We keep losing orders from firms that assemble small electronic and optical modules. They want a pick-and-place robot on its own floor-standing base that moves a part in three straight directions and also turns it. I expect to sell 60 a year. Works cost should stay near €18,000.

The parts are flat on top, up to 80 x 80 x 40 mm and 0.5 kg. Pick and set-down points spread over 350 x 360 mm, from fixtures at one side to fixtures at the other. The robot should cross that area in 0.6 s, half a turn included, and come back to a point within ±0.01 mm. It must press each part down with a force we can set from 2 to 30 N on top of the part's own weight. A part must not drop if power or air fails. The customers' fixtures hold the tops of the parts 225 to 230 mm over the deck, and the deck has to be 700 mm over the floor. They'll send their hole pattern for feeders and guards. An operator loads fixtures from one side, so keep that side open above the deck.

It has to fit a floor space of 1.1 x 1.1 m and 1.7 m of height, moving parts and cables included, and weigh under 250 kg. There is 230 V single phase, 1 kW at most, and air at 5 bar. Don't blow used air over the work. The robot will stand in an indoor cell with its own guard. Opening the guard's door must stop it, and it needs its own stop button.

---

X is the axis along the fixed rails and Y the axis along the beam. Places "across" are measured along the beam from the outer face of the X motor's track.

**What has to be moved, and how hard**

1. **Strokes and forces.** I take 400 mm in X and 425 mm in Y. To have something in hand I size for a full stroke in 0.6 s at a top speed of 1 m/s, which needs about 5 m/s² in X and 5.7 m/s² in Y. I estimate 26 kg moving in X and 8 kg in Y, part included. That asks 26 x 5 = 130 N and 8 x 5.7 = 46 N. The motors are rated 150 N and 70 N, with peaks of 600 N and 280 N.

**Keeping the loading side open**

2. **Two rails and an overhanging beam.** A portal would need rails about 580 mm apart to pass a 154 mm carriage over 425 mm, and one rail would stand on the operator's side. I put the rails 258 mm apart at one side and let the beam overhang the second by 302 mm. The price is yaw. At 130 N, with the moving mass up to 0.35 m off the motor's line, the moment is 45 N m. Blocks 85 mm apart on two rails take it with 45 / (2 x 0.085) = 265 N each, or 1.2 kN at peak thrust. Size 15 ball guides carry that.

3. **The idle rail crosses the work area.** Fixtures stand from 120 to 290 mm across and from 368 mm on. Between them the tool must stay lifted.

**Returning to 0.01 mm**

4. **Linear motors in X and Y.** A screw of 20 mm lead would reach 1 m/s at 3,000 rpm. But running warms a screw, and 350 mm of steel grows 4 µm per kelvin, so a few degrees use up the tolerance. Adding a scale cures that, and then I pay for scale, screw, bearings and coupling. Ironless motors with 0.5 µm scales have no wearing drive.

5. **A ball screw in Z.** The price aim decides this: a third linear motor would also need its own brake and weight balance. A 50 W servo with brake turns an 8 x 5 screw. It gives 2π x 0.16 / 0.005 = 200 N before losses. Sliders, part and pressing force would come to 57 N even if they all pulled the same way. At 3,000 rpm it moves 250 mm/s.

6. **An extruded beam.** The 74 x 134 mm section with two hollows weighs about 6 kg at 627 mm. The same outline in solid bar weighs 15.5 kg, all of it driven by the X motor. Milling is left to the seats, the ends, a window and the holes. The Y rails sit 91 mm apart, with the scale in a recess between them. It is an Invar strip of 15 x 1.6 mm in a milled groove, fixed with epoxy only at the drive-rail end; the rest lies on an elastic film, so that the beam can grow under it.

**Going under the carriage and over the rail**

7. **Heights.** The cup runs from 220 to 295 mm over the deck. At its carrying height of 290 mm, a 40 mm part passes 25 mm over the idle rail and 6 mm over the X carriage. The carriage's underside is at 234 mm, 4 mm over the highest work.

**Landing softly and holding on**

8. **A floating lower slider.** It shares the Z rail with the driven slider and yields 5 mm against a 10 mm air cylinder. At 0.5 MPa the piston gives 0.5 x 78.5 = 39 N. A spring of about 0.125 N/mm, stretched 44 mm, carries 5.5 N of the unit's estimated 6.3 N. An electric regulator on the head sets the rest.

9. **Suction.** A 35 mm cup, 34 mm inside its lip, holds 0.08 x 908 = 73 N at 0.8 bar of vacuum. With X and Y both at their peaks, 23 and 35 m/s², the part is shaken at 42 m/s². With friction 0.5 it asks 0.5 x (9.81 + 42 / 0.5) = 47 N. A normally open valve feeds the ejector when power fails; a check valve keeps the vacuum when air fails. Exhaust is piped back to the base.

10. **Direct turning.** An 80 mm square part has 0.5 x (0.08² + 0.08²) / 12 = 0.00053 kg m². The hollow-shaft motor's rated 0.06 N m is enough to turn it half round in 0.33 s. Its corners swing 57 mm out, so the turning axis stands 60 mm from the Z rail. At 50 mm only square parts up to about 68 mm could turn at carrying height. Shaken at 42 m/s², the floating unit and the part, 1.14 kg at most 0.125 m from the lower guide block, load it with 1.14 x 42 x 0.125 = 6 N m. A miniature block 59 mm long carries that several times over.

**Standing still under 600 N**

11. **Welded base.** A granite slab 780 x 710 x 150 mm weighs 240 kg, which is nearly the whole allowance. I use a 12 mm steel deck on a tube frame with 3 mm walls.

12. **Outriggers.** Peak thrust acts on mass about 1.1 m up: 600 x 1.1 = 660 N m. Feet under the legs, 660 mm apart, would give 215 x 9.81 x 0.33 = 700 N m, and the beam at its near end takes about 60 of that. At 900 mm apart they give 950 N m. The pads also take floor anchors.

13. **Stopping.** The X end sensors trip 28 mm before the bumpers; braking at 600 N takes 26 / (2 x 600) = 22 mm. An unbraked beam brings 13 J to urethane bumpers. Stop button and guard door open one two-channel relay, which drops both contactors, drive torque and the Z brake's supply. Vacuum stays on.

**Cables that follow three axes**

14. Flat cable hangs in a bight behind the base and runs over a roller to the beam. A rolling loop follows Y and a smaller upright one follows Z. Clamps take the pull off the plugs.

**Making, at 60 a year**

- Frame: sawn tube, drilled in a jig. Deck, feet and pedestal plates: laser-cut S235. The pedestals' seats in the deck are milled after welding.
- Rail supports: sawn steel bar, welded to their pedestals, then milled on seats and soles.
- Beam: extruded 6063, milled and anodised.
- Carriages, Z base, screw housing, sliders, vacuum chamber, stops and clamps: milled 6061, anodised. Cable mast: laser-cut from the same alloy.
- Covers, panels and head brackets: laser-cut and bent sheet, which needs no tooling.
- Tool shaft: turned stainless 303. Earth bar: milled brass. Balance spring: coiled spring steel. I/O boards: FR4 circuit boards.
- Bought: motors, drives, guides, ball screw, bearings, scales, valves, regulator, switchgear, feet and bumpers.

**Assembly and service**

- Weld, mill and paint the base; set both supports on dowels.
- Fix the drive rail against its shoulder. Leave the idle rail loose until the carriage is on, then tighten it beside the carriage as that is pushed along.
- Fit track, coil, carriage plate, then the beam with its rails and track.
- Build Z and rotary units on the bench. Tighten the ball nut after the screw housing and the upper slider, once it has centred on the screw.
- Fit head brackets, valves and cables. Undo the host cable's transport hank before the axes run.
- To change the cup, lock the shaft with a 4 mm pin.

**Check against the brief**

- Part 80 x 80 x 40 mm, 0.5 kg: met for gripping and carrying; 73 N of grip against 47 N.
- Area 350 x 360 mm: outer points met; the centre of an 80 mm part reaches from 165 to 541 mm across, and 400 mm along X. Missed in the middle: no fixture fits from 290 to 368 mm, so that part can't be set down with its centre between about 245 and 410 mm. A cure would put a rail on the loading side, so I ask the buyer: are points needed there?
- Crossing in 0.6 s with half a turn: met by calculation within rated forces; cable and seal drag and settling time to be tested. The corners of an 80 mm square part pass the Z rail with 60 - 57 = 3 mm to spare, so it has to be gripped within 3 mm of its middle.
- ±0.01 mm: missed once the room warms by 2.3 K; otherwise to be tested. The X scale sits by the drive rail and does not see the beam's far end yaw. The farthest point lies 541 - 52 = 489 mm from the drive rail; with a Y scale glued all along the aluminium beam it would move 0.49 x 23 = 11 µm per kelvin. The Invar scale costs more, but leaves 441 mm of Invar and 48 mm of aluminium: 0.441 x 1.2 + 0.048 x 23 = 1.6 µm per kelvin. How far the elastic film drags it along is to be tested. The steel deck under the fixtures grows 0.49 x 12 = 5.9 µm per kelvin, so the two still part by 5.9 - 1.6 = 4.3 µm per kelvin, which makes 10 µm at 2.3 K. The drift as the room warms and the coils heat the carriages is to be tested, and the points have to be taught again after 2 K. The miss stays open: I ask the buyer how much the cell warms. Beyond 2 K the controller must correct Y by a temperature sensor on the deck, which isn't in the model.
- Pressing force 2 to 30 N: about 0.8 to 40 N by calculation; guide friction at the low end to be tested.
- Part held on failure: provided for; holding time without air to be tested. Not shown for a power cut at 1 m/s: the near bumpers give 6.4 mm and stop an unbraked beam at 1 / (2 x 0.0064) = 78 m/s² on average, and the Y bumpers give 5.2 mm and stop an unbraked head at 1 / (2 x 0.0052) = 96 m/s²; the cup holds up to 0.5 x (73 / 0.5 - 9.81) = 68 m/s². How far the drives, which short the motors, slow it first has to be worked out before release; if too little, the bumpers must be longer.
- Work at 225 to 230 mm, deck at 700 mm: met, with 4 mm under the carriage.
- Customers' hole pattern: the deck is tapped M5 to M10 for feeders, fixtures and guards; that has to be compared with the pattern they send.
- Loading side open above the deck: met; no fixed rail stands at that edge. Fixtures between the rails have to be loaded over the idle rail, whose top is 225 mm over the deck.
- Space: met; about 870 x 985 mm, cable loops and the head's loose plugs included, and 1,490 mm high. Plugs in the inlet plate are not counted; they have over 200 mm of room.
- Mass: met; 215 kg estimated.
- Supply: met for 230 V and air at 5 bar. The ratings add up to 2 x 400 + 50 + 120 = 970 W before losses, and with losses that is over 1 kW. So the controller keeps X and Y to rated force except in braking: 150 x 1 + 70 x 1 = 220 W instead of 800. That makes 220 + 50 + 120 = 390 W and leaves 610 W for losses; the draw is to be tested.
- Used air away from the work: met for the ejector, whose exhausts are piped to the base. Missed for the regulator, which vents on the head. It needs a ported exhaust and a tube to the inlet plate, with room in the cable clamps and a fourth port in the air connector; the tube's way through both cable loops has to be worked out. The fan in the deck must blow down into the base; the model doesn't set its direction.
- Guard door and stop button: met for the circuit; both open the safety relay. The stopping time isn't shown and has to be measured, since it sets the guard's distance.
- €18,000: not costed; bought parts, machining and the beam's extrusion die have to be priced before release. The Z screw, catalogue guides, welded base and sheet parts without tooling serve it.
- Weak spot: the bare cup can meet the idle rail in the lowest 5 mm of Z and the side stop in the lowest 12 mm. The controller must lift it between 275 and 375 mm across, and with an 80 mm part, held square to the beam, between 245 and 410 mm.

**Still open: vented air, points in the middle, warming and power cuts**

The model that follows has neither the regulator's exhaust tube nor a place for fixtures in the middle. The tube holds up its release, and so do the buyer's answers and the sums still to be done above.

design.py (build123d, millimetres) builds the pieces and their assembly, and ends with product, the parts list, where each made piece names the folder of its shop programs. Its other words: bodies: what moves as one, the first standing still; joins: how the copies of a body hold; joints: a tree, each at 0 in the pose drawn; holds_by: the pair that keeps a setting, or hand, or load; stops: copies that meet at the end of a range; couples: gears, screws, belts and cables; springs: their two ends; cables: drawn only; order: each copy with the way it comes from, and how far; show: about six seconds of the product at work; yearly: how many are made in a year; spec: the ratings, loads, sizes and flows of such a product; drives: what moves each axis; tools: tool points with their payload; unit: two parts of one bought reducer or screw; tolerances: datums, sizes and fits that matter, by piece. Part 1 of 6:

FILE: design.py
"""4-axis linear rotary module: a Cartesian pick-and-place robot on its machine base.

The robot's X axis runs along y (the fixed rails), its Y axis along x (the beam).
"""

import math

from build123d import *


UP, DOWN, RIGHT, LEFT, BACK, FRONT = (0, 0, 1), (0, 0, -1), (1, 0, 0), (-1, 0, 0), (0, 1, 0), (0, -1, 0)
STANDS, HANGS = (Align.CENTER, Align.CENTER, Align.MIN), (Align.CENTER, Align.CENTER, Align.MAX)


def row(first, pitch, count):
    return [first + pitch * k for k in range(count)]


def spread(pitch, count):
    return row(-pitch * (count - 1) / 2, pitch, count)


def four(across, along):
    return [(u, v) for u in spread(across, 2) for v in spread(along, 2)]


# ---------------------------------------------------------------- standard sizes
PITCH = {2.5: 0.45, 3: 0.5, 4: 0.7, 5: 0.8, 6: 1, 8: 1.25, 10: 1.5, 16: 2}
CLEAR = {2.5: 2.9, 3: 3.4, 4: 4.5, 5: 5.5, 6: 6.6, 8: 9}
COUNTERBORE = {2.5: 5, 3: 6, 4: 7.5, 5: 9.5}
CAP_HEAD = {2.5: (4.5, 2), 3: (5.5, 2.5), 4: (7, 3), 5: (8.5, 4), 6: (10, 5), 8: (13, 6)}  # ISO 4762: head, key
BUTTON_HEAD = {3: (5.7, 1.65, 2), 4: (7.6, 2.2, 2.5), 5: (9.5, 2.75, 3)}  # ISO 7380: head, height, key
LEAD_IN = 0.5
CLINCH_HOLE, CLINCH_BODY, CLINCH_SHANK = {3: 4.2, 4: 5.4}, {3: (6.3, 1.5), 4: (7.9, 2)}, 0.9  # self-clinching nuts
RIVET_NUT_D, RIVET_NUT_L, RIVET_NUT_NECK = 7, 13, 6  # M5
THIN_SHEET, SHEET, STIFF_SHEET, THICK_SHEET, PLATE, HEAVY_PLATE = 1.5, 2, 3, 4, 12, 15  # sheet is bent at an inside radius of one thickness
DOWEL_D, DOWEL_L, DOWEL_PRESS = 5, 16, 0.03
DOWEL_SLOT_L, DOWEL_SLOT_DEPTH = 7, 8  # the second dowel of a pair only sets the angle: its slot leaves 1 each way along their line
REAM_STOCK = 0.2
WELD_R, WELD_SPAN = 8, 7.7  # hollow fillet welds, leg 5.5

# ---------------------------------------------------------------- base
DECK_Z = 700  # height over the floor
DECK_X, DECK_L, DECK_W = -130, 780, 710
TUBE, TUBE_WIDE, TUBE_WALL, TUBE_R, VENT_D = 50, 60, 3, 4, 3.5
FRAME_TOP = DECK_Z - PLATE
LEG_Z, SILL_Z = 72, 140  # foot of the legs and top of the lower rails
FOOT_STEM, FOOT_PAD, ANCHOR_PITCH = 95, 80, 58  # two M8 floor anchors in each pad take a crash into the bumpers
OUTRIGGER = 120  # with its feet this far outside the legs, the base's own weight holds 1.3 times the X motor's peak thrust
LEG_L, POST_L = FRAME_TOP - LEG_Z, FRAME_TOP - TUBE - SILL_Z
LONG_RAIL_L, SIDE_RAIL_L = DECK_L - 2 * TUBE_WIDE, DECK_W - 2 * TUBE
FRAME_YS = (TUBE / 2, DECK_W - TUBE / 2)
LEG_XS = (DECK_X + TUBE_WIDE / 2, DECK_X + DECK_L - TUBE_WIDE / 2)
SIDE_XS = (DECK_X + TUBE / 2, DECK_X + DECK_L - TUBE / 2)
LEGS = [(x, y) for x in LEG_XS for y in FRAME_YS]
FEET = [(x, y) for x in LEG_XS for y in (FRAME_YS[0] - OUTRIGGER, FRAME_YS[1] + OUTRIGGER)]
POST_X = 250
CROSS_RAIL_Y = 450  # stiffens the deck
PORT_D, PORTS = 78, [(-45, 103), (-45, 600), (528, 103), (554, 600)]
OBLONG, OBLONGS = (80, 50), [(69, 215), (69, 388), (320, 215), (320, 388)]
GROMMET_D, GROMMET_AT = 56, (140, 275)
FAN, FAN_PITCH, FAN_DEPTH, FAN_HOLE, FAN_AT, GUARD_H = 120, 105, 38, 114, (427, 133), 10  # 120 mm fan: holes on a 105 square
BLANK, BLANK_PITCH, BLANK_AT, BLANK_HOLES = 136, 110, (216, 130), [(-10, -57), (62, 28)]
FIXTURE_PIN = (437, 293)
DECK_TAPS = {  # for the user's feeders, fixtures and guards
    5: [(-125, 353), (-125, 609), (-125, 686), (-100, 106), (-100, 603), (-72, 155), (-72, 174), (-72, 253), (-72, 272), (-72, 352), (-72, 372),
        (-72, 452), (-72, 472), (-72, 553), (-72, 654), (-44, 164), (-44, 542), (-20, 277), (-20, 376), (-20, 436), (-20, 537), (3, 703), (13, 390),
        (69, 162), (69, 340), (69, 440), (115, 36), (115, 351), (115, 370), (115, 450), (115, 470), (302, 172), (337, 162), (396, 37), (397, 251),
        (397, 270), (439, 276), (451, 295), (451, 322), (470, 295), (470, 322), (490, 37), (494, 349), (494, 369), (496, 449), (496, 550),
        (497, 652), (497, 671), (529, 163), (558, 469), (558, 497), (574, 375), (578, 469), (578, 497), (586, 38), (586, 58), (586, 77),
        (586, 154), (586, 172), (586, 251), (590, 449), (590, 468), (592, 550), (594, 651), (594, 671), (610, 703), (642, 193)],
    6: [(-97, 196), (-97, 226), (-55, 196), (-55, 226), (111, 8), (237, 8), (274, 8), (365, 8), (599, 8), (396, 56), (491, 56)],
    8: [(x + u, y + v) for x, y in [(-75, 669), (531, 42), (539, 667)] for u, v in four(57, 27)] + [(x, y) for x in (161, 180, 236, 255) for y in (28, 54)],
    10: [(x + u, y) for x, y in [(-75, 669), (531, 42), (539, 667), (208, 41)] for u in spread(25, 2)],
}

# ---------------------------------------------------------------- electrics in the base
FLOOR_W = 600  # floor of the base
FLOOR_AT = Vector(DECK_X + DECK_L / 2, DECK_W / 2, SILL_Z)
FLOOR_SCREWS = four(DECK_L - TUBE, 400)
DRIVE_PANEL, DRIVE_PANEL_AT = (244, 576), Vector(474, TUBE, 389)
DRIVE_PANEL_SCREWS = four(200, 548)
SERVO_DRIVE, Z_DRIVE, ROTARY_DRIVE = (45, 150, 130), (40, 150, 115), (34, 120, 90)
DRIVE_SIZES, DRIVE_XS, DRIVE_Z, DRIVE_TAB = (SERVO_DRIVE, SERVO_DRIVE, Z_DRIVE, ROTARY_DRIVE), spread(56, 4), 80, 12
DRIVE_SCREWS = [(x, DRIVE_Z + z) for x, size in zip(DRIVE_XS, DRIVE_SIZES) for z in spread(size[1] + DRIVE_TAB, 2)]
DRIVE_SOCKETS, SOCKET_PITCH = ("supply", "bus", "stop", "motor", "encoder"), 30  # from the top; the rotary drive has motor and encoder in one socket
SWITCH_PANEL, SWITCH_PANEL_AT = (740, 288), Vector(DECK_X + DECK_L / 2, DECK_W - TUBE - SHEET, 478)
SWITCH_PANEL_SCREWS = [(x - SWITCH_PANEL_AT.X, z) for x in (*LEG_XS, POST_X) for z in spread(272, 2)]
DUCT, DUCT_X, DUCT_SLOT_PITCH = (26, 250, 55), -353, 20
DIN_W, DIN_H, DIN_L, DIN_PITCH = 35, 7.5, 290, 250  # EN 60715 top-hat rail, 35 x 7.5
DIN_X, DIN_ZS = -190, (84, -31)
DIN_UNITS = {  # width, height, depth, and places on the panel
    "Breaker": ((50, 82, 70), [(-308, DIN_ZS[0])]),
    "Power supply": ((40, 90, 110), [(-240, DIN_ZS[0])]),
    "Safety relay": ((23, 100, 110), [(-185, DIN_ZS[0])]),
    "Controller": ((90, 90, 80), [(-105, DIN_ZS[0])]),
    "Contactor": ((45, 78, 80), [(-308, DIN_ZS[1]), (-256, DIN_ZS[1])]),
    "Terminal block": ((100, 50, 45), [(-150, DIN_ZS[1])]),
}
BOARD, BOARD_T, BOARD_HOLES, STANDOFF_L, STANDOFF_D = (62, 56), 1.6, four(54, 48), 8, 4.2  # I/O board
BOARD_SOCKETS = {"J1": (0, 22), "J2": (-23, -10), "J3": (-12, -10), "J4": (1, -22), "J5": (14, -22), "J6": (23, -10), "J7": (-13, -22)}
BASE_BOARD = (70, 84)
INLET_PLATE, INLET_AT = (690, 100), Vector(DECK_X + DECK_L, DECK_W / 2, 575)  # on the far side
INLET_SCREWS = four(DECK_W - TUBE, 70)
INLET_LIP = (600, 22)  # with both edges folded in, 200 N on the stop button bend the plate 0.3
MAINS_Y, MAINS_CUT, MAINS_DEPTH = 200, (28, 32), 45  # IEC 60320 C14 with fuse drawer, snap-in
BUTTON_HOLE, BUTTON_HOLES = 22.5, [(130, 25), (70, 25), (10, 25), (-50, 0)]  # IEC 60947 22 mm operators, 600 over the floor
BUTTON_AT, RESET_AT, GUARD_SOCKET_AT, DIAL_AT = BUTTON_HOLES
AIR_Y, AIR_HOLE, AIR_PORTS = -110, 36.5, [(0, 9), (-8, -5), (8, -5)]  # supply and two exhausts
SUPPLY_FILTER, SUPPLY_FILTER_Y, SUPPLY_FILTER_PITCH, SUPPLY_BOWL = (56, 40, 30), -175, 28, (30, 60)
SUPPLY_PORTS, SUPPLY_PORT_L = four(16, 14), 8  # three outlets and the inlet
PANEL_UNIT_DEPTH, DIAL, GUARD_SOCKET = 40, (42, 20), (20, 14)
DECK_EARTH, INLET_EARTH, SWITCH_EARTH, DRIVE_EARTH = (178, 189), (250, 25), (-60, -90), (0, -60)  # earth screws

# ---------------------------------------------------------------- rail supports and X guides
SEAT_Z, SUPPORT_L = DECK_Z + 210, 615
DRIVE_X, DRIVE_W, DRIVE_H, LEDGE = 60, 60, 137, 3
IDLE_X, IDLE_W, IDLE_H = 310, 35, 35
IDLE_SIDE = IDLE_X + IDLE_W / 2
PEDESTAL_YS, FOOT_L, FOOT_PITCH, WEB_L = (70, 545), 130, 106, 48
FOOT_SPAN = {DRIVE_W: 42, IDLE_W: 18}
FOOT_SEAT, FOOT_SEAT_MARGIN, FOOT_SEAT_R = 1, 2, 6.5  # the deck's four seats and the soles on them are milled after welding
FOOT_T = PLATE + FOOT_SEAT
DECK_DOWEL_D, DECK_DOWEL_L, DECK_DOWEL_DEPTH = 6, 12, 7
PEDESTALS = [(x, y, width) for x, width in ((DRIVE_X, DRIVE_W), (IDLE_X, IDLE_W)) for y in PEDESTAL_YS]
DECK_DOWELS = [(x, y, -FOOT_SEAT) for x, y, _ in PEDESTALS] + [(*FIXTURE_PIN, 0)]  # one under each pedestal sets the two supports parallel
DRIVE_POST_H, IDLE_POST_H = (SEAT_Z - DECK_Z - PLATE - h for h in (DRIVE_H, IDLE_H))
FLANGE_YS = [y + v for y in PEDESTAL_YS for v in spread(WEB_L + PLATE, 2)]
FOOT_SCREWS = [(x + u, y + v) for x, y, width in PEDESTALS for u, v in four(FOOT_SPAN[width], FOOT_PITCH)]
RAIL_W = 15
X_RAIL_H, X_GUIDE_H, X_BLOCK, X_BLOCK_HOLES = 15, 24, (61, 34), four(26, 26)  # ISO 12090 size 15 guide
X_RAIL_XS, X_RAIL_Y, X_RAIL_L, X_RAIL_HOLES = (52, IDLE_X), 13, 587, row(12, 60, 10)
X_RAIL_RECESS, MINI_RAIL_RECESS, STOP_RECESS, TALL_STOP_RECESS = 5.3, 4.5, 5, 6  # counterbores
RAIL_HOLE = {3: 3.5, 4: 4.5}  # as the rails are sold: 3.5 x 6 x 4.5 in the miniature guide, 4.5 x 7.5 x 5.3 in size 15
X_SHOULDER = (6, 20, 560, 2)  # width, from, to, height: the drive rail's datum
END_SCREW, END_COLLAR_H = (50, 608), 9  # a collar on a screw bears against the end of the drive rail
STOP_W, STOP_T, STOP_PITCH = 28, 12, 15
TALL_STOP_H, TALL_BUMPER_Z, TALL_STOP_SCREW, LOW_STOP_H, LOW_BUMPER_Z = 44, 34, 5, 24, 17
BUMPER_L, BUMPER_D, BUMPER_STUD = 12, 10, {4: 7, 6: 10}
BIG_BUMPER = (17, 20)  # unbraked from 1 m/s, the beam's 13 J squeeze two of them by 32%, and the head's 4 J one by 26%
LONG_BUMPER = (25, 25)  # the beam's 13 J squeeze it by 28%; it stands near the centre of mass
SIDE_STOP, SIDE_STOP_TOP, SIDE_STOP_PITCH, SIDE_BUMPER = (30, 50, 52), 22, 30, (15, 9)  # the carriage passes 2 over it
SIDE_STOP_RELIEF = 2  # room for the guide block that runs past it

# ---------------------------------------------------------------- X motor
SEGMENT_L, TRACK_H, TRACK_W, TRACK_Z = 300, 127, 30, SEAT_Z - 123
SEGMENT_YS = row(SEGMENT_L / 2, SEGMENT_L, 2)
YOKE_T, SPACER_H, TRACK_SCREW_Z, YOKE_RECESS = 6, 19, 8, 4
SPACER_T = TRACK_W - 2 * YOKE_T
TRACK_MOUNTS = spread(60, 5)
TRACK_TIES = [y + v for y in TRACK_MOUNTS for v in spread(30, 2)]
POLE_PITCH, MAGNET = 15, (5, 14, 92)
MAGNET_YS = spread(POLE_PITCH, SEGMENT_L // POLE_PITCH)
AIR_GAP, X_AIR_GAP = 0.8, 1  # each side of a coil
X_COIL_L, X_COIL_BAR, X_COIL_H, X_COIL_HOLES = 180, 18, 122, spread(36, 4)
COIL_END_SCREWS, COIL_SOCKET, COIL_SOCKET_AT = [(x, -10) for x in spread(23, 2)], (17, 14, 7), (-4, -82)

# ---------------------------------------------------------------- X carriage and beam; places on them count from the beam's corner
X_PLATE_T = 10
BEAM_AT = Vector(-15, 360, SEAT_Z + X_GUIDE_H + X_PLATE_T)
BEAM_L, BEAM_W, BEAM_H, BEAM_FLOOR = 627, 74, 134, 8
RECESS_Y, RECESS_Z, RECESS_TOP, RECESS_LIP = 58, 37, 79, 89
LOWER_HOLLOW = [(12, BEAM_FLOOR), (66, BEAM_FLOOR), (66, 29), (12, 46)]
UPPER_HOLLOW = [(10, 53), (51, 40), (51, 83), (66, 92), (66, BEAM_H - BEAM_FLOOR), (10, BEAM_H - BEAM_FLOOR)]
HOLLOW_R = 3
WINDOW, WINDOW_AT, WINDOW_R, WINDOW_DEPTH = (142, 29), (333, BEAM_FLOOR + 14.5), 6, 16
X_PLATE_L, X_PLATE_W, DRIVE_WING, IDLE_WING, WING_R = 395, 136, 137, (303, 347), 10
X_RIB_H = 3  # the coil's bar and the drive rail's blocks are pushed against the two flanks of this rib
X_BLOCK_YS = (26, 111)
X_BLOCKS = [(x - BEAM_AT.X, y) for x in X_RAIL_XS for y in X_BLOCK_YS]
X_BLOCK_SCREWS = [(x + u, y + v) for x, y in X_BLOCKS for u, v in X_BLOCK_HOLES]
X_COIL_AT = (TRACK_W / 2 - BEAM_AT.X, 66)
X_COIL_SCREWS = [(X_COIL_AT[0], X_COIL_AT[1] + v) for v in X_COIL_HOLES]
BEAM_SCREWS = [(x, y) for x in (7, 122, 375) for y in (19, 55)]
BEAM_DOWELS = [(160, 37), (290, 37)]
HEAD_SIZE, HEAD_PITCH, SCALE = (36, 13, 15), 24, (6, 0.2)  # readhead and tape scale
X_HEAD_AT, X_HEAD_SPACER, X_SCALE_Y, X_SCALE_L = (95, 98), 8, 110, 440
STRIKER, STRIKER_PITCH = (24, 44, 27), 26
STRIKER_AT = (IDLE_SIDE + SIDE_BUMPER[0] - BEAM_AT.X, BEAM_W - STRIKER[1] / 2)
SENSOR_PITCH, SENSOR_FOOT, SENSOR_TAIL, SENSOR_LEAD = 19, 3, 10, (6, -7, 7)  # slot sensor; its lead leaves sideways
FLAG_W, FLAG_LEG, FLAG_HOLE, FLAG_PITCH, FLAG_GAP = 40, 22, 16, 10, 6  # a flag stays in its end sensor up to the squeezed bumper
X_FLAG_AT = (DRIVE_X + DRIVE_W / 2 + FLAG_GAP - BEAM_AT.X, 82)
X_STROKE = 400
X_MIN = STOP_T + BIG_BUMPER[1] - BEAM_AT.Y
X_MAX = X_MIN + X_STROKE
X_END_ZONE, Y_END_ZONE, Z_END_ZONE = 28, 20, 2  # from end sensor to bumper; braking from full speed takes 22, 15 and 0.5
X_SENSOR_DROP, X_HOME = 5, -42
X_SENSOR_YS = [BEAM_AT.Y + X_FLAG_AT[1] + at for at in (X_MIN + X_END_ZONE - FLAG_W / 2, X_HOME, X_MAX - X_END_ZONE + FLAG_W / 2)]
SIDE_STOP_Y = BEAM_AT.Y + BEAM_W + X_MAX + LONG_BUMPER[1] + SIDE_STOP[1] / 2

# ---------------------------------------------------------------- Y axis, on the beam's far face
MINI_RAIL_H, MINI_GUIDE_H, MINI_BLOCK, MINI_BLOCK_HOLES, MINI_PITCH = 10, 16, (59, 32), four(25, 25), 40  # 15 mm miniature guide
Y_RAIL_LS, Y_RAIL_ZS = (560, 600), (21, 112)  # the lower rail ends between the bumpers
Y_RAIL_SCREWS = [(BEAM_L / 2 + x, z) for length, z in zip(Y_RAIL_LS, Y_RAIL_ZS) for x in spread(MINI_PITCH, length // MINI_PITCH)]
Y_RAIL_TAP_POSITION = 0.2  # zone of the rails' threads, which are spotted, drilled and tapped in the set-up that cuts their seats
Y_STROKE = 425
Y_SHOULDER = (1.5, 6)
Y_STOP_XS, Y_STOP_Z = (STOP_T / 2, BEAM_L - STOP_T / 2), 25
Y_TRACK, Y_TRACK_HOLES, Y_TRACK_BACK = (576, 62, 25.4), spread(64, 9), 14  # catalogue section with coil: 78.5 x 25.4
Y_TRACK_GRIP = 18
Y_TRACK_AT = Vector(BEAM_L / 2, BEAM_W + MINI_GUIDE_H - 78.5, BEAM_H)
Y_COIL, Y_COIL_HOLES = (120, 15, 22), spread(26, 4)
Y_COIL_Z = BEAM_H + Y_TRACK[2] / 2
Y_SCALE_X, Y_SCALE_L, Y_SCALE_Z, Y_SCALE_SEAT = 85, 460, 70.5, 15.2
Y_SCALE, Y_SCALE_SINK = (15, 1.6), 1.4  # Invar, fixed with epoxy only at its end by the drive rail; the beam grows under the rest
Y_HOLDER, Y_FLAG_X = (70, BEAM_W + MINI_GUIDE_H - RECESS_Y - 1 - HEAD_SIZE[2]), 40
Y_FLAG_Y = RECESS_Y + FLAG_GAP - BEAM_W - MINI_GUIDE_H
Y_SENSOR_Z, Y_HOME, Y_SENSOR_REACH = 49, -140, Y_STROKE / 2 - Y_END_ZONE + FLAG_W / 2
Y_SENSOR_XS = [BEAM_L / 2 + Y_FLAG_X + at for at in (-Y_SENSOR_REACH, Y_HOME, Y_SENSOR_REACH)]
LEAD_HOLE_D, LEAD_HOLES = 6.5, [(x - 26, 48) for x in Y_SENSOR_XS]  # the sensors' leads pass into the upper hollow

# ---------------------------------------------------------------- cover, shelf and earthing, from the beam's corner
COVER_X, COVER_Y, COVER_BACK, COVER_Z, SKIRT_Z, COVER_FOOT = 6, -15, 78, 176, 113, 92
COVER_SCREWS = [(x, 100) for x in row(32, 287, 3)]
SKIRT_HOLES = [(91, 147), (91, 129), (233, 166), (448, 149)]
P_CLIPS = [(x, 130) for x in row(304, 71, 3)]
WALL_HOLES = [(465, 86), (465, 49), (465, 10), (83, 10), (37, 8)]
END_HOLES = [(5, 115), (6, 19), (70, 25)]
EARTH_BAR, EARTH_AT = (86, 26, 8), (199, 139)
EARTH_FIXINGS, EARTH_TERMINALS = four(78, 18), [(x, z) for x in (-22, 14) for z in spread(12, 2)]
WALL_EARTH, PLATE_EARTH = (437, 14), (386, -X_PLATE_T / 2)
LUG_T, LUG_L = 0.8, 18
MOUNT_H, P_CLIP_RISE = 5, 14
HOOD, METAL_HOOD_L, BLACK_HOOD_L = (38, 15), 26, 36  # D-sub 15
COUPLER, PLUG, POWER_PLUG, ROUND_PLUG_L = (38, 14, 16), (15, 10, 24), (20, 12, 36), 45
UNION, FILTER, REDUCER, BRANCH_L = (15, 30), (13, 44), (10.5, 28), 12
SMALL_TUBE_D, SMALL_UNION = 4, (9, 24)
RISER_X, RISER_W, RISER_LEG, RISER_TOP_W, RISER_HOLE = 2, 64, 20, 32, 12
RISER_H = COVER_Z - THIN_SHEET - BEAM_H
RISER_XS = (RISER_X + RISER_HOLE, BEAM_L - RISER_X - RISER_HOLE)  # the cover only rests on the far riser
RISER_FEET, RISER_HEADS = [RISER_W / 2 + v for v in spread(53, 2)], [RISER_W / 2 + v for v in spread(16, 2)]
SHELF_X, SHELF_END, SHELF_FRONT, SHELF_TAB = -109, 316, -17, (-25, 102)
SHELF_Z = COVER_Z + STIFF_SHEET
SHELF_SCREWS = [(262, 5), (262, 72)]
CLAMP_L, CLAMP_PITCH, CLAMP_W, X_CLAMP_W = 78, 68, 29, 20
SLEEVE_D, SLEEVES, TUBE_D, TUBES, DROP_D, EARTH_D = 8, 7, 6, 6, 6, 6
CABLE_BAR_H, TUBE_BAR_H, X_CLAMP_H, X_TOP_BAR_H = 15, 10, 16, 14
X_LANES, X_TOP_LANES = spread(TUBE_D, 9), 6  # over the sleeves lie six drop cables and three tubes, and under the top bar three earths and three tubes
CLAMP_OPENING, CLAMP_SQUEEZE = SLEEVES * SLEEVE_D + 2, 0.6
LANE_Y = 37  # middle of the flat cable on the beam and on the head
X_CLAMP_AT, Y_CLAMP_AT = (-68, 74), (300, LANE_Y)

# ---------------------------------------------------------------- way of the X cable behind the base
ROLLER_AT = Vector(-35, DECK_W + 78, DECK_Z - 20)  # the cable runs over it, 20 higher than the deck's edge
ROLLER_D, ROLLER_L, ROLLER_FLANGE, AXLE_D, AXLE_L = 80, 124, (96, 4), 12, 126
ROLLER_HUB = (20, 100)
FORK_H, FORK_EYE = 44, 10
X_FIXED_X, X_WAY_SCREWS = -22, four(CLAMP_PITCH, 24)  # the fork hangs on the upper rear rail, the post on the lower one
FORK_AT, CABLE_POST_AT = (Vector(X_FIXED_X, DECK_W, z - TUBE / 2) for z in (FRAME_TOP, SILL_Z))
CABLE_POST_W, CABLE_POST_H = 88, 175
POST_CLAMP = (0, CABLE_POST_H - X_CLAMP_W / 2)

# ---------------------------------------------------------------- head; places on it count from the carriage's back, at the level of the beam's underside
HEAD_AT = Vector(370, BEAM_AT.Y + BEAM_W + MINI_GUIDE_H, BEAM_AT.Z)
CARRIAGE_W, CARRIAGE_T, CARRIAGE_Z, CARRIAGE_TOP = 154, 10, 3, 160
CARRIAGE_FOOT_W, CARRIAGE_NOTCH_Z = BEAM_L - 2 * (STOP_T + BIG_BUMPER[1]) - Y_STROKE, 44
Y_STRIKER = (6, 5, 24)  # lugs that reach down to the rail take the bumpers and shield the blocks
Y_BLOCKS = [(x, z) for z, pitch in zip(Y_RAIL_ZS, (64, 92)) for x in spread(pitch, 2)]
Y_BLOCK_SCREWS = [(x + u, z + v) for x, z in Y_BLOCKS for u, v in MINI_BLOCK_HOLES]
Y_MIN = BEAM_AT.X + (BEAM_L - Y_STROKE) / 2 - HEAD_AT.X
Y_MAX = Y_MIN + Y_STROKE
PANEL_AT = HEAD_AT + (0, CARRIAGE_T, 0)
PANEL_X, PANEL_END, PANEL_Z, PANEL_TOP, PANEL_LIP, PANEL_WING = -160, 94, 203, 343, 14, 31  # the wing ends 4 behind the rolling cable
PANEL_SCREWS, PANEL_HOLES, LIP_SCREW = [(-65, 212), (-65, 255), (30, 280), (65, 280)], [(24, 216), (41, 225), (59, 225)], (7, 234)
HEAD_EARTH, PANEL_BOND, PANEL_EARTH, Z_BASE_EARTH = (-112, 216), (-138, 294), (52, 262), (47, 185)
HARNESS_BRACKET, HARNESS_X, HARNESS_HOLE, HARNESS_ZS = (22, 18, 33), -35, 13, (8, 25)
HARNESS_SCREWS = [(HARNESS_X + HARNESS_HOLE, PANEL_Z + z) for z in HARNESS_ZS]
TRAY_X, TRAY_W, TRAY_DEPTH, TRAY_LIP, TRAY_BACK, GUSSET = -153, 135, 105, 15, 20, (39, 84)
TRAY_AT = PANEL_AT + (TRAY_X, -STIFF_SHEET - TRAY_DEPTH, PANEL_TOP)
TRAY_SCREWS = [(x, -12) for x in row(18, 40, 3)]
TRAY_CLAMP_AT = (98.5, BEAM_AT.Y + LANE_Y - TRAY_AT.Y)
TRAY_EARTH = (52, -20)
STAND_W, STAND_H, STAND_TOP, STAND_FOOT, STAND_LIP = 60, 80, 58, 23, 20  # the regulator's stand
STAND_ON, STAND_SCREWS = (0, 3), [(x, 15) for x in row(20, 30, 2)]
STAND_AT = TRAY_AT + (*STAND_ON, 0)
REGULATOR, REGULATOR_H, REGULATOR_PITCH, PORT_Z, PORT_THREAD = 50, 91, 36, 19, (9.7, 0.907)  # Rc 1/8 ports
REGULATOR_ON = (31, 29)
REGULATOR_AT = STAND_AT + (*REGULATOR_ON, STAND_H)
M12_AT, M12_H = (9, -3), 13  # M12 socket
ELBOW_REACH, ELBOW_LEG = 17, 17
LEDGE_W, LEDGE_L, LEDGE_H, LEDGE_SCREWS = 34, 60, 36, [(10, 30), (50, 30)]  # the valve bracket
LEDGE_ON = (31, -43)
LEDGE_AT = TRAY_AT + (0, *LEDGE_ON)
VALVE, VALVE_AT, VALVE_COIL_L = (24, 56, 24), (-20, 50), 20
VALVE_PORTS, VALVE_PORT_L = [(11, 6), (11, 17), (22, 12)], 9  # to vacuum sensor, cup and ejector
VALVE_INLETS, VALVE_INLET_H = [(5, 10), (5, 21)], 6  # blow-off air, drive air
EJECTOR, EJECTOR_AT, EJECTOR_FOOT, EJECTOR_PORT_Z = (15, 48, 35), (-24.5, 29), 2.5, 16
EJECTOR_SUCTION_Z, EJECTOR_DRIVE_Z, EJECTOR_PORT_L, EJECTOR_SIDE_PORT = 12, 28, 3, (0, 18)
VALVE_SCREWS = [(EJECTOR_AT[0], y) for y in (26, 48)]
GAUGE, GAUGE_PITCH, GAUGE_RECESS, GAUGES = (24, 17, 18.5), 16, 2, [(-21, 9), (-21, 37)]  # pressure and vacuum sensors
CONNECTOR_CUT, CONNECTOR_BACK, CONNECTOR_FRONT = (44, 12), 14, 10
PANEL_CONNECTORS = [(-120, 310), (58, 305)]
HEAD_BOARD = (-53, 290)
Z_SLEEVE_D, Z_SLEEVES, Z_CLAMP, Z_CLAMP_PITCH, Z_CLAMP_RISE = 9, 4, (54, 12, 13), 45, 27
PANEL_CLAMP = (PANEL_CONNECTORS[1][0], PANEL_CONNECTORS[1][1] + Z_CLAMP_RISE)

# ---------------------------------------------------------------- Z axis and rotary unit, behind the panel
Z_BASE_Z, Z_BASE_TOP = 10, 290
Z_BASE_CORNER = CARRIAGE_NOTCH_Z - Z_BASE_Z  # its lower corners are cut away to clear the Y bumpers
Z_FACE = HEAD_AT + (0, 2 * CARRIAGE_T, 0)
Z_BASE_SCREWS, Z_BASE_DOWELS = [(-68, 56), (68, 56), (-49, 150), (68, 150)], [(x, 80) for x in spread(130, 2)]
TOOL_X, TOOL_Y, SCREW_X, SCREW_Y, Z_BUMPER_X = 30, 70, -20, 22, -2  # the tool turns 60 off the Z rail: the corners of a part 80 square swing 57 out
Z_RAIL_Z, Z_RAIL_L, Z_RAIL_HOLES = 13, 230, row(15, MINI_PITCH, 6)
Z_RIB, Z_RIB_BREAK = (6, 1.5), (225, 245)  # two datum ribs, milled in one set-up, hold rail and screw parallel
Z_MIN, Z_MAX, FLOAT, SCREW_LEAD = -70, 5, 5, 5  # the cup reaches below the X carriage, so that the beam passes over the work
UPPER_Z, LOWER_Z = 201, 131  # at Z = 0 a part 40 high passes 25 over the idle rail, 18 over the side stop and 6 over the X carriage
UPPER_AT, LOWER_AT = (Z_FACE + (TOOL_X, MINI_GUIDE_H, z) for z in (UPPER_Z, LOWER_Z))
SLIDER_HALF, SLIDER_T, SLIDER_LEFT, SLIDER_RIGHT, WING_END, WING_ROOT, WING_W = 22, 10, -18, 28, -70, -25, 35
SLIDER_R = 6.5
Z_FLAG_SCREWS = [(FLAG_GAP + FLAG_HOLE - MINI_GUIDE_H, SLIDER_HALF / 2 + z) for z in spread(FLAG_PITCH, 2)]
NUT_ON = (SCREW_X - TOOL_X, SCREW_Y - MINI_GUIDE_H)
NUT_D, NUT_FLANGE, NUT_HOLES = 16, (29, 20, 5), four(11.5, 20)
SCREW_D, SCREW_L = 8, 116
BEARING_BORE, BEARING_D, BEARING_W, BEARING_SHOULDER = 6, 17, 6, 14  # 706 and 606 bearings
NIP = 0.3  # the outer rings stand proud of their seats, so that the caps clamp them
ALIGNING_PLAY = 0.4  # ball nut and rotary motor centre on their shafts before their screws are tightened
LOCKNUT_PITCH = 0.75
HOUSING, HOUSING_WEB, HOUSING_WINDOW, HOUSING_WINDOW_Z = (52, 2 * SCREW_Y, 58), 3, (16, 26), 33
HOUSING_Z = UPPER_Z + SLIDER_HALF + Z_MAX + BUMPER_L - NIP
HOUSING_AT = Z_FACE + (SCREW_X, SCREW_Y, HOUSING_Z)
HOUSING_SCREWS = [(x, z) for x in spread(38, 2) for z in (8, 37)]
BEARING_CAP, CAP_HOLES = (25, 41, 3), four(17, 33)
SERVO, SERVO_L, SERVO_PILOT, SERVO_SHAFT, SERVO_FLANGE = 40, 100, 30, (8, 25), 5  # 40 mm servo flange
SERVO_HOLES = [(s * 23 * math.cos(math.pi / 4), s * 23 * math.sin(math.pi / 4)) for s in (-1, 1)]  # PCD 46
SERVO_SOCKETS, ROTARY_SOCKETS = (50, 88), (10, 36)  # power, encoder
SERVO_ROTOR, ROTARY_ROTOR, ROTOR_Z = (16, 36), (14, 18), 10
COUPLING, COUPLING_Z, SCREW_END_D = (19, 22), 21, 4.5
Z_STOP_GAP = 2  # the upper slider's flank passes beside the lower stop
Z_STOP_X, Z_STOP_Z = TOOL_X + SLIDER_LEFT - Z_STOP_GAP - STOP_W / 2, UPPER_Z + Z_MIN - BUMPER_L - STOP_T / 2
Z_SENSOR_X, Z_SENSOR_ZS = -69, [UPPER_Z + SLIDER_HALF / 2 + at for at in (Z_MIN + Z_END_ZONE - FLAG_W / 2, Z_MAX - Z_END_ZONE + FLAG_W / 2)]
CYLINDER, CYLINDER_BORE, CYLINDER_PITCH, PISTON_L, PISTON_Z, ROD_THREAD = (24, 16, 40), 10, 17, 6, 14, 6
ROD_Y = SLIDER_T + CYLINDER[1] / 2
CYLINDER_AT = UPPER_AT + (0, ROD_Y, -SLIDER_HALF)
JOINT_D, JOINT_H, JOINT_STUD = 12, 16, 8  # the floating joint lets rod and guide lie 0.5 out of line
ROD_L = UPPER_Z - LOWER_Z - 2 * SLIDER_HALF - JOINT_H + ROD_THREAD
# The spring carries 5.5 N of the floating spindle's 6.3 N, so the regulator sets the landing force from 0.8 to 40 N.
SPRING_D, SPRING_WIRE, SPRING_COILS, SPRING_FREE, SPRING_L = 8, 0.6, 26, 30, 74
SPRING_POST_D, SPRING_POST_L, SPRING_REACH, SPRING_POST_STUD = 4, 10, 6, 6
SPRING_POST_Z = (SPRING_L + SPRING_POST_D - UPPER_Z + LOWER_Z) / 2  # over the upper slider's middle, and under the lower one's
LOWER_W, LOWER_T, LOWER_DEPTH, LOWER_FOOT, SPINDLE_H = 34, 26, 75, -54, 26
LOWER_RECESS, ROTARY_RECESS = 4.5, 5
SPRING_ON = (LOWER_W / 2 + SPRING_REACH, SLIDER_T + SPRING_REACH)
SPRING_AT = LOWER_AT + (*SPRING_ON, SPRING_POST_D / 2 - SPRING_POST_Z)
SPINDLE_Y = TOOL_Y - MINI_GUIDE_H
SPINDLE_AT = LOWER_AT + (0, SPINDLE_Y, LOWER_FOOT)
ROTARY, ROTARY_L, ROTARY_PILOT, ROTARY_HOLES, ROTARY_SHAFT = 28, 45, 22, four(23, 23), 5  # NEMA 11
ROTARY_AT = SPINDLE_AT + (0, 0, SPINDLE_H)
SHAFT_HEAD_D, SHAFT_COLLAR_D, SHAFT_BORE, THREAD_CHAMFER = 12, 9, 2.5, 0.7
SHAFT_TOP, SHAFT_HEAD_Z, SHAFT_SOCKET_Z, SHAFT_SEAL_Z, SHAFT_END, SET_SCREW_Z = 22, 8, 11, 13, -14, 18
SHAFT_FLAT, SOCKET_GAP, FITTING_L, THIN_NUT_H = 2, 1, 14, 3
SPINDLE_SPACER = 4  # brings the nut out under the bearing cap, where a spanner holds it against the nozzle
LOCK_HOLE = (4.1, 1.5)  # a quarter turn on, a 4 mm pin through the slider locks the shaft here
NOZZLE_TOP, NOZZLE_HEX_H = -SPINDLE_SPACER - THIN_NUT_H, 10
NOZZLE_DROP, CUP_D = 31, 35  # the cup holds 73 N at 0.8 bar of vacuum; 0.5 kg asks 40 N at the Y motor's peak
SEAL_GROOVE = (6.6, 1.3)  # squeezes a 5 x 1 O-ring by 19%
CHAMBER_W, CHAMBER_H, CHAMBER_BORE = 31, 14, (5.5, 7)
CHAMBER_HOLES = [ROTARY_HOLES[0], ROTARY_HOLES[3]]
MAST_AT = UPPER_AT + (SLIDER_RIGHT, 0, 0)
MAST_SCREWS = [(SLIDER_T / 2, z) for z in spread(28, 2)]
MAST_FOOT, MAST_DEPTH, MAST_KNEE, MAST_TOP, MAST_W, MAST_CONNECTOR = 18, 61, 70, 130, 64, (34, 93)
MAST_T = 6
MAST_PLATE_SCREWS = [(MAST_T / 2, z) for z in (MAST_KNEE + 8, MAST_TOP - 8)]

# ---------------------------------------------------------------- cable loops
X_LAYERS = [  # height of each layer in the clamp on the shelf, and in that on the post
    (SLEEVE_D / 2, X_TOP_BAR_H + DROP_D + SLEEVE_D / 2), (SLEEVE_D + DROP_D / 2, X_TOP_BAR_H + DROP_D / 2), (X_CLAMP_H + TUBE_D / 2, TUBE_D / 2)]
SLEEVE_DRIFT, DROP_DRIFT, TUBE_DRIFT = 62, 22, 78  # sideways, from the shelf to the roller
Y_LOOP_X, Y_LOOP_R, Z_LOOP_TOP = 562, 92, 1424
X_ARCH_R, X_WRAP, X_BIGHT_Z = 21, 38, 145  # over the X stroke the bight rises 123 and sinks 21, to 56 over the floor
SPARE_COIL_AT = (413, 404, 1229)
HANK = [(-78, 790), (-12, 776), (-60, 806), (-30, 800), (-50, 780)]  # the top of each loop of the host cable


# ================================================================ features, used inside BuildPart
def facing(at, way, along=None):
    """A place whose z axis points that way."""
    return Plane(at, x_dir=along, z_dir=way).location


def brick(x0, x1, y0, y1, z0, z1, mode=Mode.ADD):
    with Locations((x0, y0, z0)):
        Box(x1 - x0, y1 - y0, z1 - z0, align=Align.MIN, mode=mode)


def boss(way, points, d, height):
    with Locations(*[facing(p, way) for p in points]):
        Cylinder(d / 2, height, align=STANDS)


def drill(way, points, d, depth):
    """Holes into a face that looks that way."""
    with Locations(*[facing(p, way) for p in points]):
        Cylinder(d / 2, depth, align=HANGS, mode=Mode.SUBTRACT)


def bore(way, points, d, depth):
    """H7 seats with a lead-in."""
    drill(way, points, d, depth)
    with Locations(*[facing(p, way) for p in points]):
        Cone(d / 2, d / 2 + LEAD_IN, LEAD_IN, align=HANGS, mode=Mode.SUBTRACT)


def dowel_slot(way, point):
    """A slot along x, as wide as a dowel, with a lead-in."""
    mouth = Plane(point, x_dir=RIGHT, z_dir=way)
    with BuildSketch(mouth) as slot:
        SlotOverall(DOWEL_SLOT_L, DOWEL_D)
    extrude(slot.sketch, -DOWEL_SLOT_DEPTH, mode=Mode.SUBTRACT)
    with BuildSketch(mouth) as rim:
        SlotOverall(DOWEL_SLOT_L + 2 * LEAD_IN, DOWEL_D + 2 * LEAD_IN)
    extrude(rim.sketch, -LEAD_IN, taper=45, mode=Mode.SUBTRACT)


def drill_blind(way, points, d, depth):
    drill(way, points, d, depth)
    with Locations(*[facing(Vector(p) - Vector(way) * depth, -Vector(way)) for p in points]):
        Cone(d / 2, 0, d / 2 / math.tan(math.radians(59)), align=STANDS, mode=Mode.SUBTRACT)


def bore_blind(way, points, d, depth):
    drill_blind(way, points, d - REAM_STOCK, depth + 1)
    bore(way, points, d, depth)


def tap(way, points, size, depth):
    """Blind threads, drilled three pitches deeper."""
    drill_blind(way, points, size - PITCH[size], depth + 3 * PITCH[size])
    drill(way, points, size, depth)


def sunk(size):
    """Depth of the counterbore for a cap screw."""
    return size + 0.5


def counterbore(way, points, size, through, depth=None):
    drill(way, points, CLEAR[size], through)
    drill(way, points, COUNTERBORE[size], depth or sunk(size))


def outline(plane, corners, radius=0):
    with BuildSketch(plane) as sketch:
        with BuildLine():
            Polyline(*corners, close=True)
        make_face()
        if radius:
            fillet(sketch.vertices(), radius)
    return sketch.sketch


def hexagon(z, flats):
    with BuildSketch(Plane.XY.offset(z)) as sketch:
        RegularPolygon(flats / 2, 6, major_radius=False)
    return sketch.sketch


def turned(corners):
    """A body of revolution about z from (radius, z) corners."""
    revolve(outline(Plane.XZ, corners), Axis.Z)


def bend(corner, leg, other_leg, along, length, t):
    """A square bend in sheet whose outer faces would meet at the corner."""
    with BuildSketch(Plane(corner, x_dir=leg, z_dir=Vector(leg).cross(Vector(other_leg)))) as quarter:
        with Locations((2 * t, 2 * t)):
            Circle(2 * t)
            Circle(t, mode=Mode.SUBTRACT)
        Rectangle(2 * t, 2 * t, align=Align.MIN, mode=Mode.INTERSECT)
    extrude(quarter.sketch, length, dir=along)


def at_x(x, points):
    return [(x, y, z) for y, z in points]


def at_y(y, points):
    return [(x, y, z) for x, z in points]


def at_z(z, points):
    return [(x, y, z) for x, y in points]


def about(centre, points):
    return [(centre[0] + u, centre[1] + v) for u, v in points]


def pair_u(centre, pitch):
    return [(centre[0] + u, centre[1]) for u in spread(pitch, 2)]


def pair_v(centre, pitch):
    return [(centre[0], centre[1] + v) for v in spread(pitch, 2)]


# ================================================================ base
def make_deck():
    with BuildPart() as deck:
        with BuildSketch():
            with Locations((DECK_X, 0)):
                RectangleRounded(DECK_L, DECK_W, TUBE_R, align=Align.MIN)
            with Locations(*PORTS):
                Circle(PORT_D / 2, mode=Mode.SUBTRACT)
            with Locations(*OBLONGS):
                SlotOverall(*OBLONG, mode=Mode.SUBTRACT)
            with Locations(FAN_AT, BLANK_AT):
                Circle(FAN_HOLE / 2, mode=Mode.SUBTRACT)
            with Locations(GROMMET_AT):
                Circle(GROMMET_D / 2, mode=Mode.SUBTRACT)
        extrude(amount=-PLATE)
        with BuildSketch():
            for x, y, width in PEDESTALS:
                with Locations((x, y)):
                    RectangleRounded(width + 2 * FOOT_SEAT_MARGIN, FOOT_L + 2 * FOOT_SEAT_MARGIN, FOOT_SEAT_R)
        extrude(amount=-FOOT_SEAT, mode=Mode.SUBTRACT)
        bore_blind(UP, DECK_DOWELS, DECK_DOWEL_D - DOWEL_PRESS, DECK_DOWEL_DEPTH)
        drill(UP, at_z(0, FOOT_SCREWS), 8, PLATE)
        drill(UP, at_z(0, about(FAN_AT, four(FAN_PITCH, FAN_PITCH)) + about(BLANK_AT, four(BLANK_PITCH, BLANK_PITCH)) + [DECK_EARTH]), 4, PLATE)
        for size, points in DECK_TAPS.items():
            drill(UP, at_z(0, points), size, PLATE)
    return deck.part


def frame_tube(width, height, length):
    """Box section along z, centred, with a vent for welding in its +x wall."""
    with BuildSketch() as section:
        RectangleRounded(width, height, TUBE_R)
        RectangleRounded(width - 2 * TUBE_WALL, height - 2 * TUBE_WALL, TUBE_R - TUBE_WALL, mode=Mode.SUBTRACT)
    extrude(section.sketch, length / 2, both=True)
    drill(RIGHT, [(width / 2, 0, -length / 4)], VENT_D, TUBE_WALL)


def panel_taps(middle):
    return [(0, -TUBE / 2, SWITCH_PANEL_AT.Z + z - middle) for z in sorted({z for _, z in SWITCH_PANEL_SCREWS})]


def make_front_leg():
    with BuildPart() as leg:
        frame_tube(TUBE_WIDE, TUBE, LEG_L)
        drill(RIGHT, [(TUBE_WIDE / 2, 0, INLET_AT.Z + z - LEG_Z - LEG_L / 2) for _, z in INLET_SCREWS[:2]], RIVET_NUT_D, TUBE_WALL)
    return leg.part


def make_rear_leg():
    with BuildPart() as leg:
        add(make_front_leg())
        drill(FRONT, panel_taps(LEG_Z + LEG_L / 2), RIVET_NUT_D, TUBE_WALL)
    return leg.part


def make_post():
    with BuildPart() as post:
        frame_tube(TUBE, TUBE, POST_L)
        drill(FRONT, panel_taps(SILL_Z + POST_L / 2), RIVET_NUT_D, TUBE_WALL)
    return post.part


def make_long_rail():
    with BuildPart() as rail:
        frame_tube(TUBE, TUBE, LONG_RAIL_L)
        drill(BACK, [(z, TUBE / 2, X_FIXED_X + x - FLOOR_AT.X) for x, z in X_WAY_SCREWS], RIVET_NUT_D, TUBE_WALL)
    return rail.part


def make_cross_rail():
    with BuildPart() as rail:
        frame_tube(TUBE, TUBE, DECK_L - 2 * TUBE)
    return rail.part


def make_front_rail():
    with BuildPart() as rail:
        frame_tube(TUBE, TUBE, LONG_RAIL_L)
        drill(BACK, [(0, TUBE / 2, DRIVE_PANEL_AT.X + x - FLOOR_AT.X) for x, _ in DRIVE_PANEL_SCREWS[::2]], RIVET_NUT_D, TUBE_WALL)
    return rail.part


def make_side_rail():
    with BuildPart() as rail:
        frame_tube(TUBE_WIDE, TUBE, SIDE_RAIL_L)
        drill(RIGHT, [(TUBE_WIDE / 2, 0, y) for _, y in FLOOR_SCREWS[:2]], RIVET_NUT_D, TUBE_WALL)
    return rail.part


def make_leg_plate():
    with BuildPart() as plate:
        with BuildSketch():
            with Locations((0, OUTRIGGER / 2)):
                RectangleRounded(TUBE_WIDE, TUBE + OUTRIGGER, TUBE_R)
        extrude(amount=-HEAVY_PLATE)
        drill(UP, [(0, OUTRIGGER, 0)], 16, HEAVY_PLATE)
    return plate.part


def make_floor():
    with BuildPart() as floor:
        with BuildSketch():
            RectangleRounded(DECK_L - 2 * TUBE_R, FLOOR_W, 3)
        extrude(amount=SHEET)
        drill(UP, at_z(SHEET, FLOOR_SCREWS), CLEAR[5], SHEET)
    return floor.part


def make_drive_panel():
    with BuildPart() as panel:
        with BuildSketch(Plane.XZ):
            RectangleRounded(*DRIVE_PANEL, 3)
        extrude(amount=-SHEET)
        drill(FRONT, at_y(0, DRIVE_PANEL_SCREWS), CLEAR[5], SHEET)
        drill(FRONT, at_y(0, DRIVE_SCREWS + [DRIVE_EARTH]), CLINCH_HOLE[4], SHEET)
    return panel.part


def make_switch_panel():
    with BuildPart() as panel:
        with BuildSketch(Plane.XZ):
            RectangleRounded(*SWITCH_PANEL, 3)
        extrude(amount=-SHEET)
        drill(FRONT, at_y(0, SWITCH_PANEL_SCREWS), CLEAR[5], SHEET)
        drill(FRONT, at_y(0, [p for z in DIN_ZS for p in pair_u((DIN_X, z), DIN_PITCH)] + [SWITCH_EARTH]), CLINCH_HOLE[4], SHEET)
        drill(FRONT, at_y(0, about(BASE_BOARD, BOARD_HOLES)), STANDOFF_D, SHEET)
    return panel.part

def make_inlet_plate():
    t, (length, height), (lip_l, lip) = SHEET, INLET_PLATE, INLET_LIP
    with BuildPart() as plate:
        with BuildSketch(Plane.YZ):
            RectangleRounded(length, height - 6 * t, 3)
            Rectangle(lip_l, height - 4 * t)
            with Locations((MAINS_Y, 0)):
                Rectangle(*MAINS_CUT, mode=Mode.SUBTRACT)
        extrude(amount=t)
        for z, inward in zip(spread(height, 2), (UP, DOWN)):
            bend((t, -lip_l / 2, z), LEFT, inward, BACK, lip_l, t)
            brick(t - lip, -t, -lip_l / 2, lip_l / 2, *sorted((z, z + t * inward[2])))
        drill(LEFT, at_x(0, INLET_SCREWS), CLEAR[5], t)
        drill(LEFT, at_x(0, BUTTON_HOLES), BUTTON_HOLE, t)
        drill(LEFT, [(0, *INLET_EARTH)], CLINCH_HOLE[4], t)
        drill(LEFT, [(0, AIR_Y, 0)], AIR_HOLE, t)
        drill(LEFT, at_x(0, pair_u((SUPPLY_FILTER_Y, 0), SUPPLY_FILTER_PITCH)), CLEAR[4], t)
    return plate.part


def make_roller_fork():
    t, half, axle = THICK_SHEET, FORK_H / 2, ROLLER_AT - FORK_AT
    left, right = (axle.X + x for x in spread(AXLE_L + 2 * t, 2))
    cheek = [(2 * t, -half), (5 * t, -half), (axle.Y + FORK_EYE, axle.Z - FORK_EYE), (axle.Y + FORK_EYE, axle.Z + FORK_EYE), (5 * t, half), (2 * t, half)]
    with BuildPart() as fork:
        brick(left + 2 * t, right - 2 * t, 0, t, -half, half)
        for x, inward in ((left, RIGHT), (right, LEFT)):
            bend((x, 0, -half), inward, BACK, UP, FORK_H, t)
            extrude(outline(Plane.YZ.offset(x), cheek), t, dir=inward)
        drill(LEFT, [(left, axle.Y, axle.Z)], CLEAR[5], right - left)
        drill(FRONT, at_y(0, X_WAY_SCREWS), CLEAR[5], t)
    return fork.part


def make_cable_post():
    t, half = THICK_SHEET, CABLE_POST_W / 2
    with BuildPart() as post:
        extrude(outline(Plane.XZ, [(-half, -FORK_H / 2), (half, -FORK_H / 2), (half, CABLE_POST_H), (-half, CABLE_POST_H)], t), t, dir=BACK)
        drill(FRONT, at_y(0, X_WAY_SCREWS), CLEAR[5], t)
        drill(FRONT, at_y(0, pair_u(POST_CLAMP, CLAMP_PITCH)), CLINCH_HOLE[4], t)
    return post.part


def make_blanking_plate():
    with BuildPart() as plate:
        with BuildSketch():
            RectangleRounded(BLANK, BLANK, 1)
        extrude(amount=SHEET)
        drill(UP, at_z(SHEET, four(BLANK_PITCH, BLANK_PITCH)), CLEAR[4], SHEET)
        drill(UP, at_z(SHEET, BLANK_HOLES), CLEAR[4], SHEET)
    return plate.part


# ================================================================ rail supports
def pedestal_foot(width):
    with BuildPart() as foot:
        with BuildSketch():
            RectangleRounded(width, FOOT_L, 1)
        extrude(amount=FOOT_T)
        drill(DOWN, at_z(0, four(FOOT_SPAN[width], FOOT_PITCH)), CLEAR[8], FOOT_T)
        bore_blind(DOWN, [(0, 0, 0)], DECK_DOWEL_D, DECK_DOWEL_L - DECK_DOWEL_DEPTH + 1)
    return foot.part


def pedestal_plate(width, height):
    with BuildPart() as plate:
        Box(width, PLATE, height, align=STANDS)
    return plate.part


def make_drive_foot():
    return pedestal_foot(DRIVE_W)


def make_idle_foot():
    return pedestal_foot(IDLE_W)


def make_drive_flange():
    return pedestal_plate(DRIVE_W, DRIVE_POST_H)


def make_idle_flange():
    return pedestal_plate(IDLE_W, IDLE_POST_H)


def make_drive_web():
    return pedestal_plate(WEB_L, DRIVE_POST_H)


def make_idle_web():
    return pedestal_plate(WEB_L, IDLE_POST_H)


def make_corner_weld(length):
    """A fillet weld along x, in the corner between faces that look along y and z."""
    with BuildPart() as bead:
        with BuildSketch(Plane.YZ):
            Rectangle(WELD_SPAN, WELD_SPAN, align=Align.MIN)
            with Locations((WELD_SPAN, WELD_SPAN)):
                Circle(WELD_R, mode=Mode.SUBTRACT)
        extrude(amount=length / 2, both=True)
    return bead.part


def make_web_weld(width, height):
    """The fillet welds round one face of a web, which lies at z = 0, and out along the corners of the flanges."""
    depth, toe = (width - PLATE) / 2, WELD_R - WELD_SPAN
    with BuildPart() as hollow:
        with Locations((0, 0, -toe)):
            Box(WEB_L + 2 * toe, height + 2 * toe, depth + 2 * WELD_R, align=STANDS)
        fillet(hollow.edges(), WELD_R)
    with BuildPart() as bead:
        Box(WEB_L, height, depth, align=STANDS)
        add(hollow.part, mode=Mode.SUBTRACT)
    return bead.part


def make_drive_support():
    half, rail = DRIVE_W / 2, X_RAIL_XS[0] - DRIVE_X
    width, start, end, height = X_SHOULDER
    with BuildPart() as support:
        brick(-half, half, 0, SUPPORT_L, -DRIVE_H, 0)
        brick(-half - LEDGE, -half, 0, SUPPORT_L, -DRIVE_H, TRACK_Z - SEAT_Z)  # the track stands on this ledge
        brick(rail - RAIL_W / 2 - width, rail - RAIL_W / 2, start, end, 0, height)
        tap(UP, [(rail, X_RAIL_Y + y, 0) for y in X_RAIL_HOLES], 4, 9)
        tap(UP, at_z(0, pair_u((rail, STOP_T / 2), STOP_PITCH)), TALL_STOP_SCREW, 9)
        tap(UP, [(END_SCREW[0] - DRIVE_X, END_SCREW[1], 0)], 4, 9)
        tap(LEFT, [(-half, y + v, TRACK_Z + TRACK_SCREW_Z - SEAT_Z) for y in SEGMENT_YS for v in TRACK_MOUNTS], 5, 13)
        tap(RIGHT, at_x(half, [p for y in X_SENSOR_YS for p in pair_u((y, -X_SENSOR_DROP), SENSOR_PITCH)]), 3, 7)
    return support.part


def make_idle_support():
    with BuildPart() as support:
        brick(-IDLE_W / 2, IDLE_W / 2, 0, SUPPORT_L, -IDLE_H, 0)
        tap(UP, [(0, X_RAIL_Y + y, 0) for y in X_RAIL_HOLES], 4, 9)
        tap(UP, at_z(0, pair_u((0, STOP_T / 2), STOP_PITCH)), TALL_STOP_SCREW, 9)
        tap(RIGHT, at_x(IDLE_W / 2, pair_u((SIDE_STOP_Y, -IDLE_H / 2), SIDE_STOP_PITCH)), 8, 13)
    return support.part


def stop_block(height, bumper_z, screw, recess):
    with BuildPart() as block:
        Box(STOP_W, STOP_T, height, align=STANDS)
        counterbore(UP, at_z(height, pair_u((0, 0), STOP_PITCH)), screw, height, depth=recess)
        drill(BACK, [(0, STOP_T / 2, bumper_z)], 4, STOP_T)
    return block.part


def make_tall_stop():
    return stop_block(TALL_STOP_H, TALL_BUMPER_Z, TALL_STOP_SCREW, TALL_STOP_RECESS)


def make_low_stop():
    return stop_block(LOW_STOP_H, LOW_BUMPER_Z, 4, STOP_RECESS)


def make_side_stop():
    thickness, length, height = SIDE_STOP
    with BuildPart() as block:
        brick(0, thickness, -length / 2, length / 2, SIDE_STOP_TOP - height, SIDE_STOP_TOP)
        brick(0, SIDE_STOP_RELIEF, -length / 2, length / 2, 0, SIDE_STOP_TOP, Mode.SUBTRACT)
        drill(RIGHT, at_x(thickness, pair_u((0, -IDLE_H / 2), SIDE_STOP_PITCH)), CLEAR[8], thickness)
        tap(FRONT, at_y(-length / 2, [SIDE_BUMPER]), 6, BUMPER_STUD[6] + 2)
    return block.part
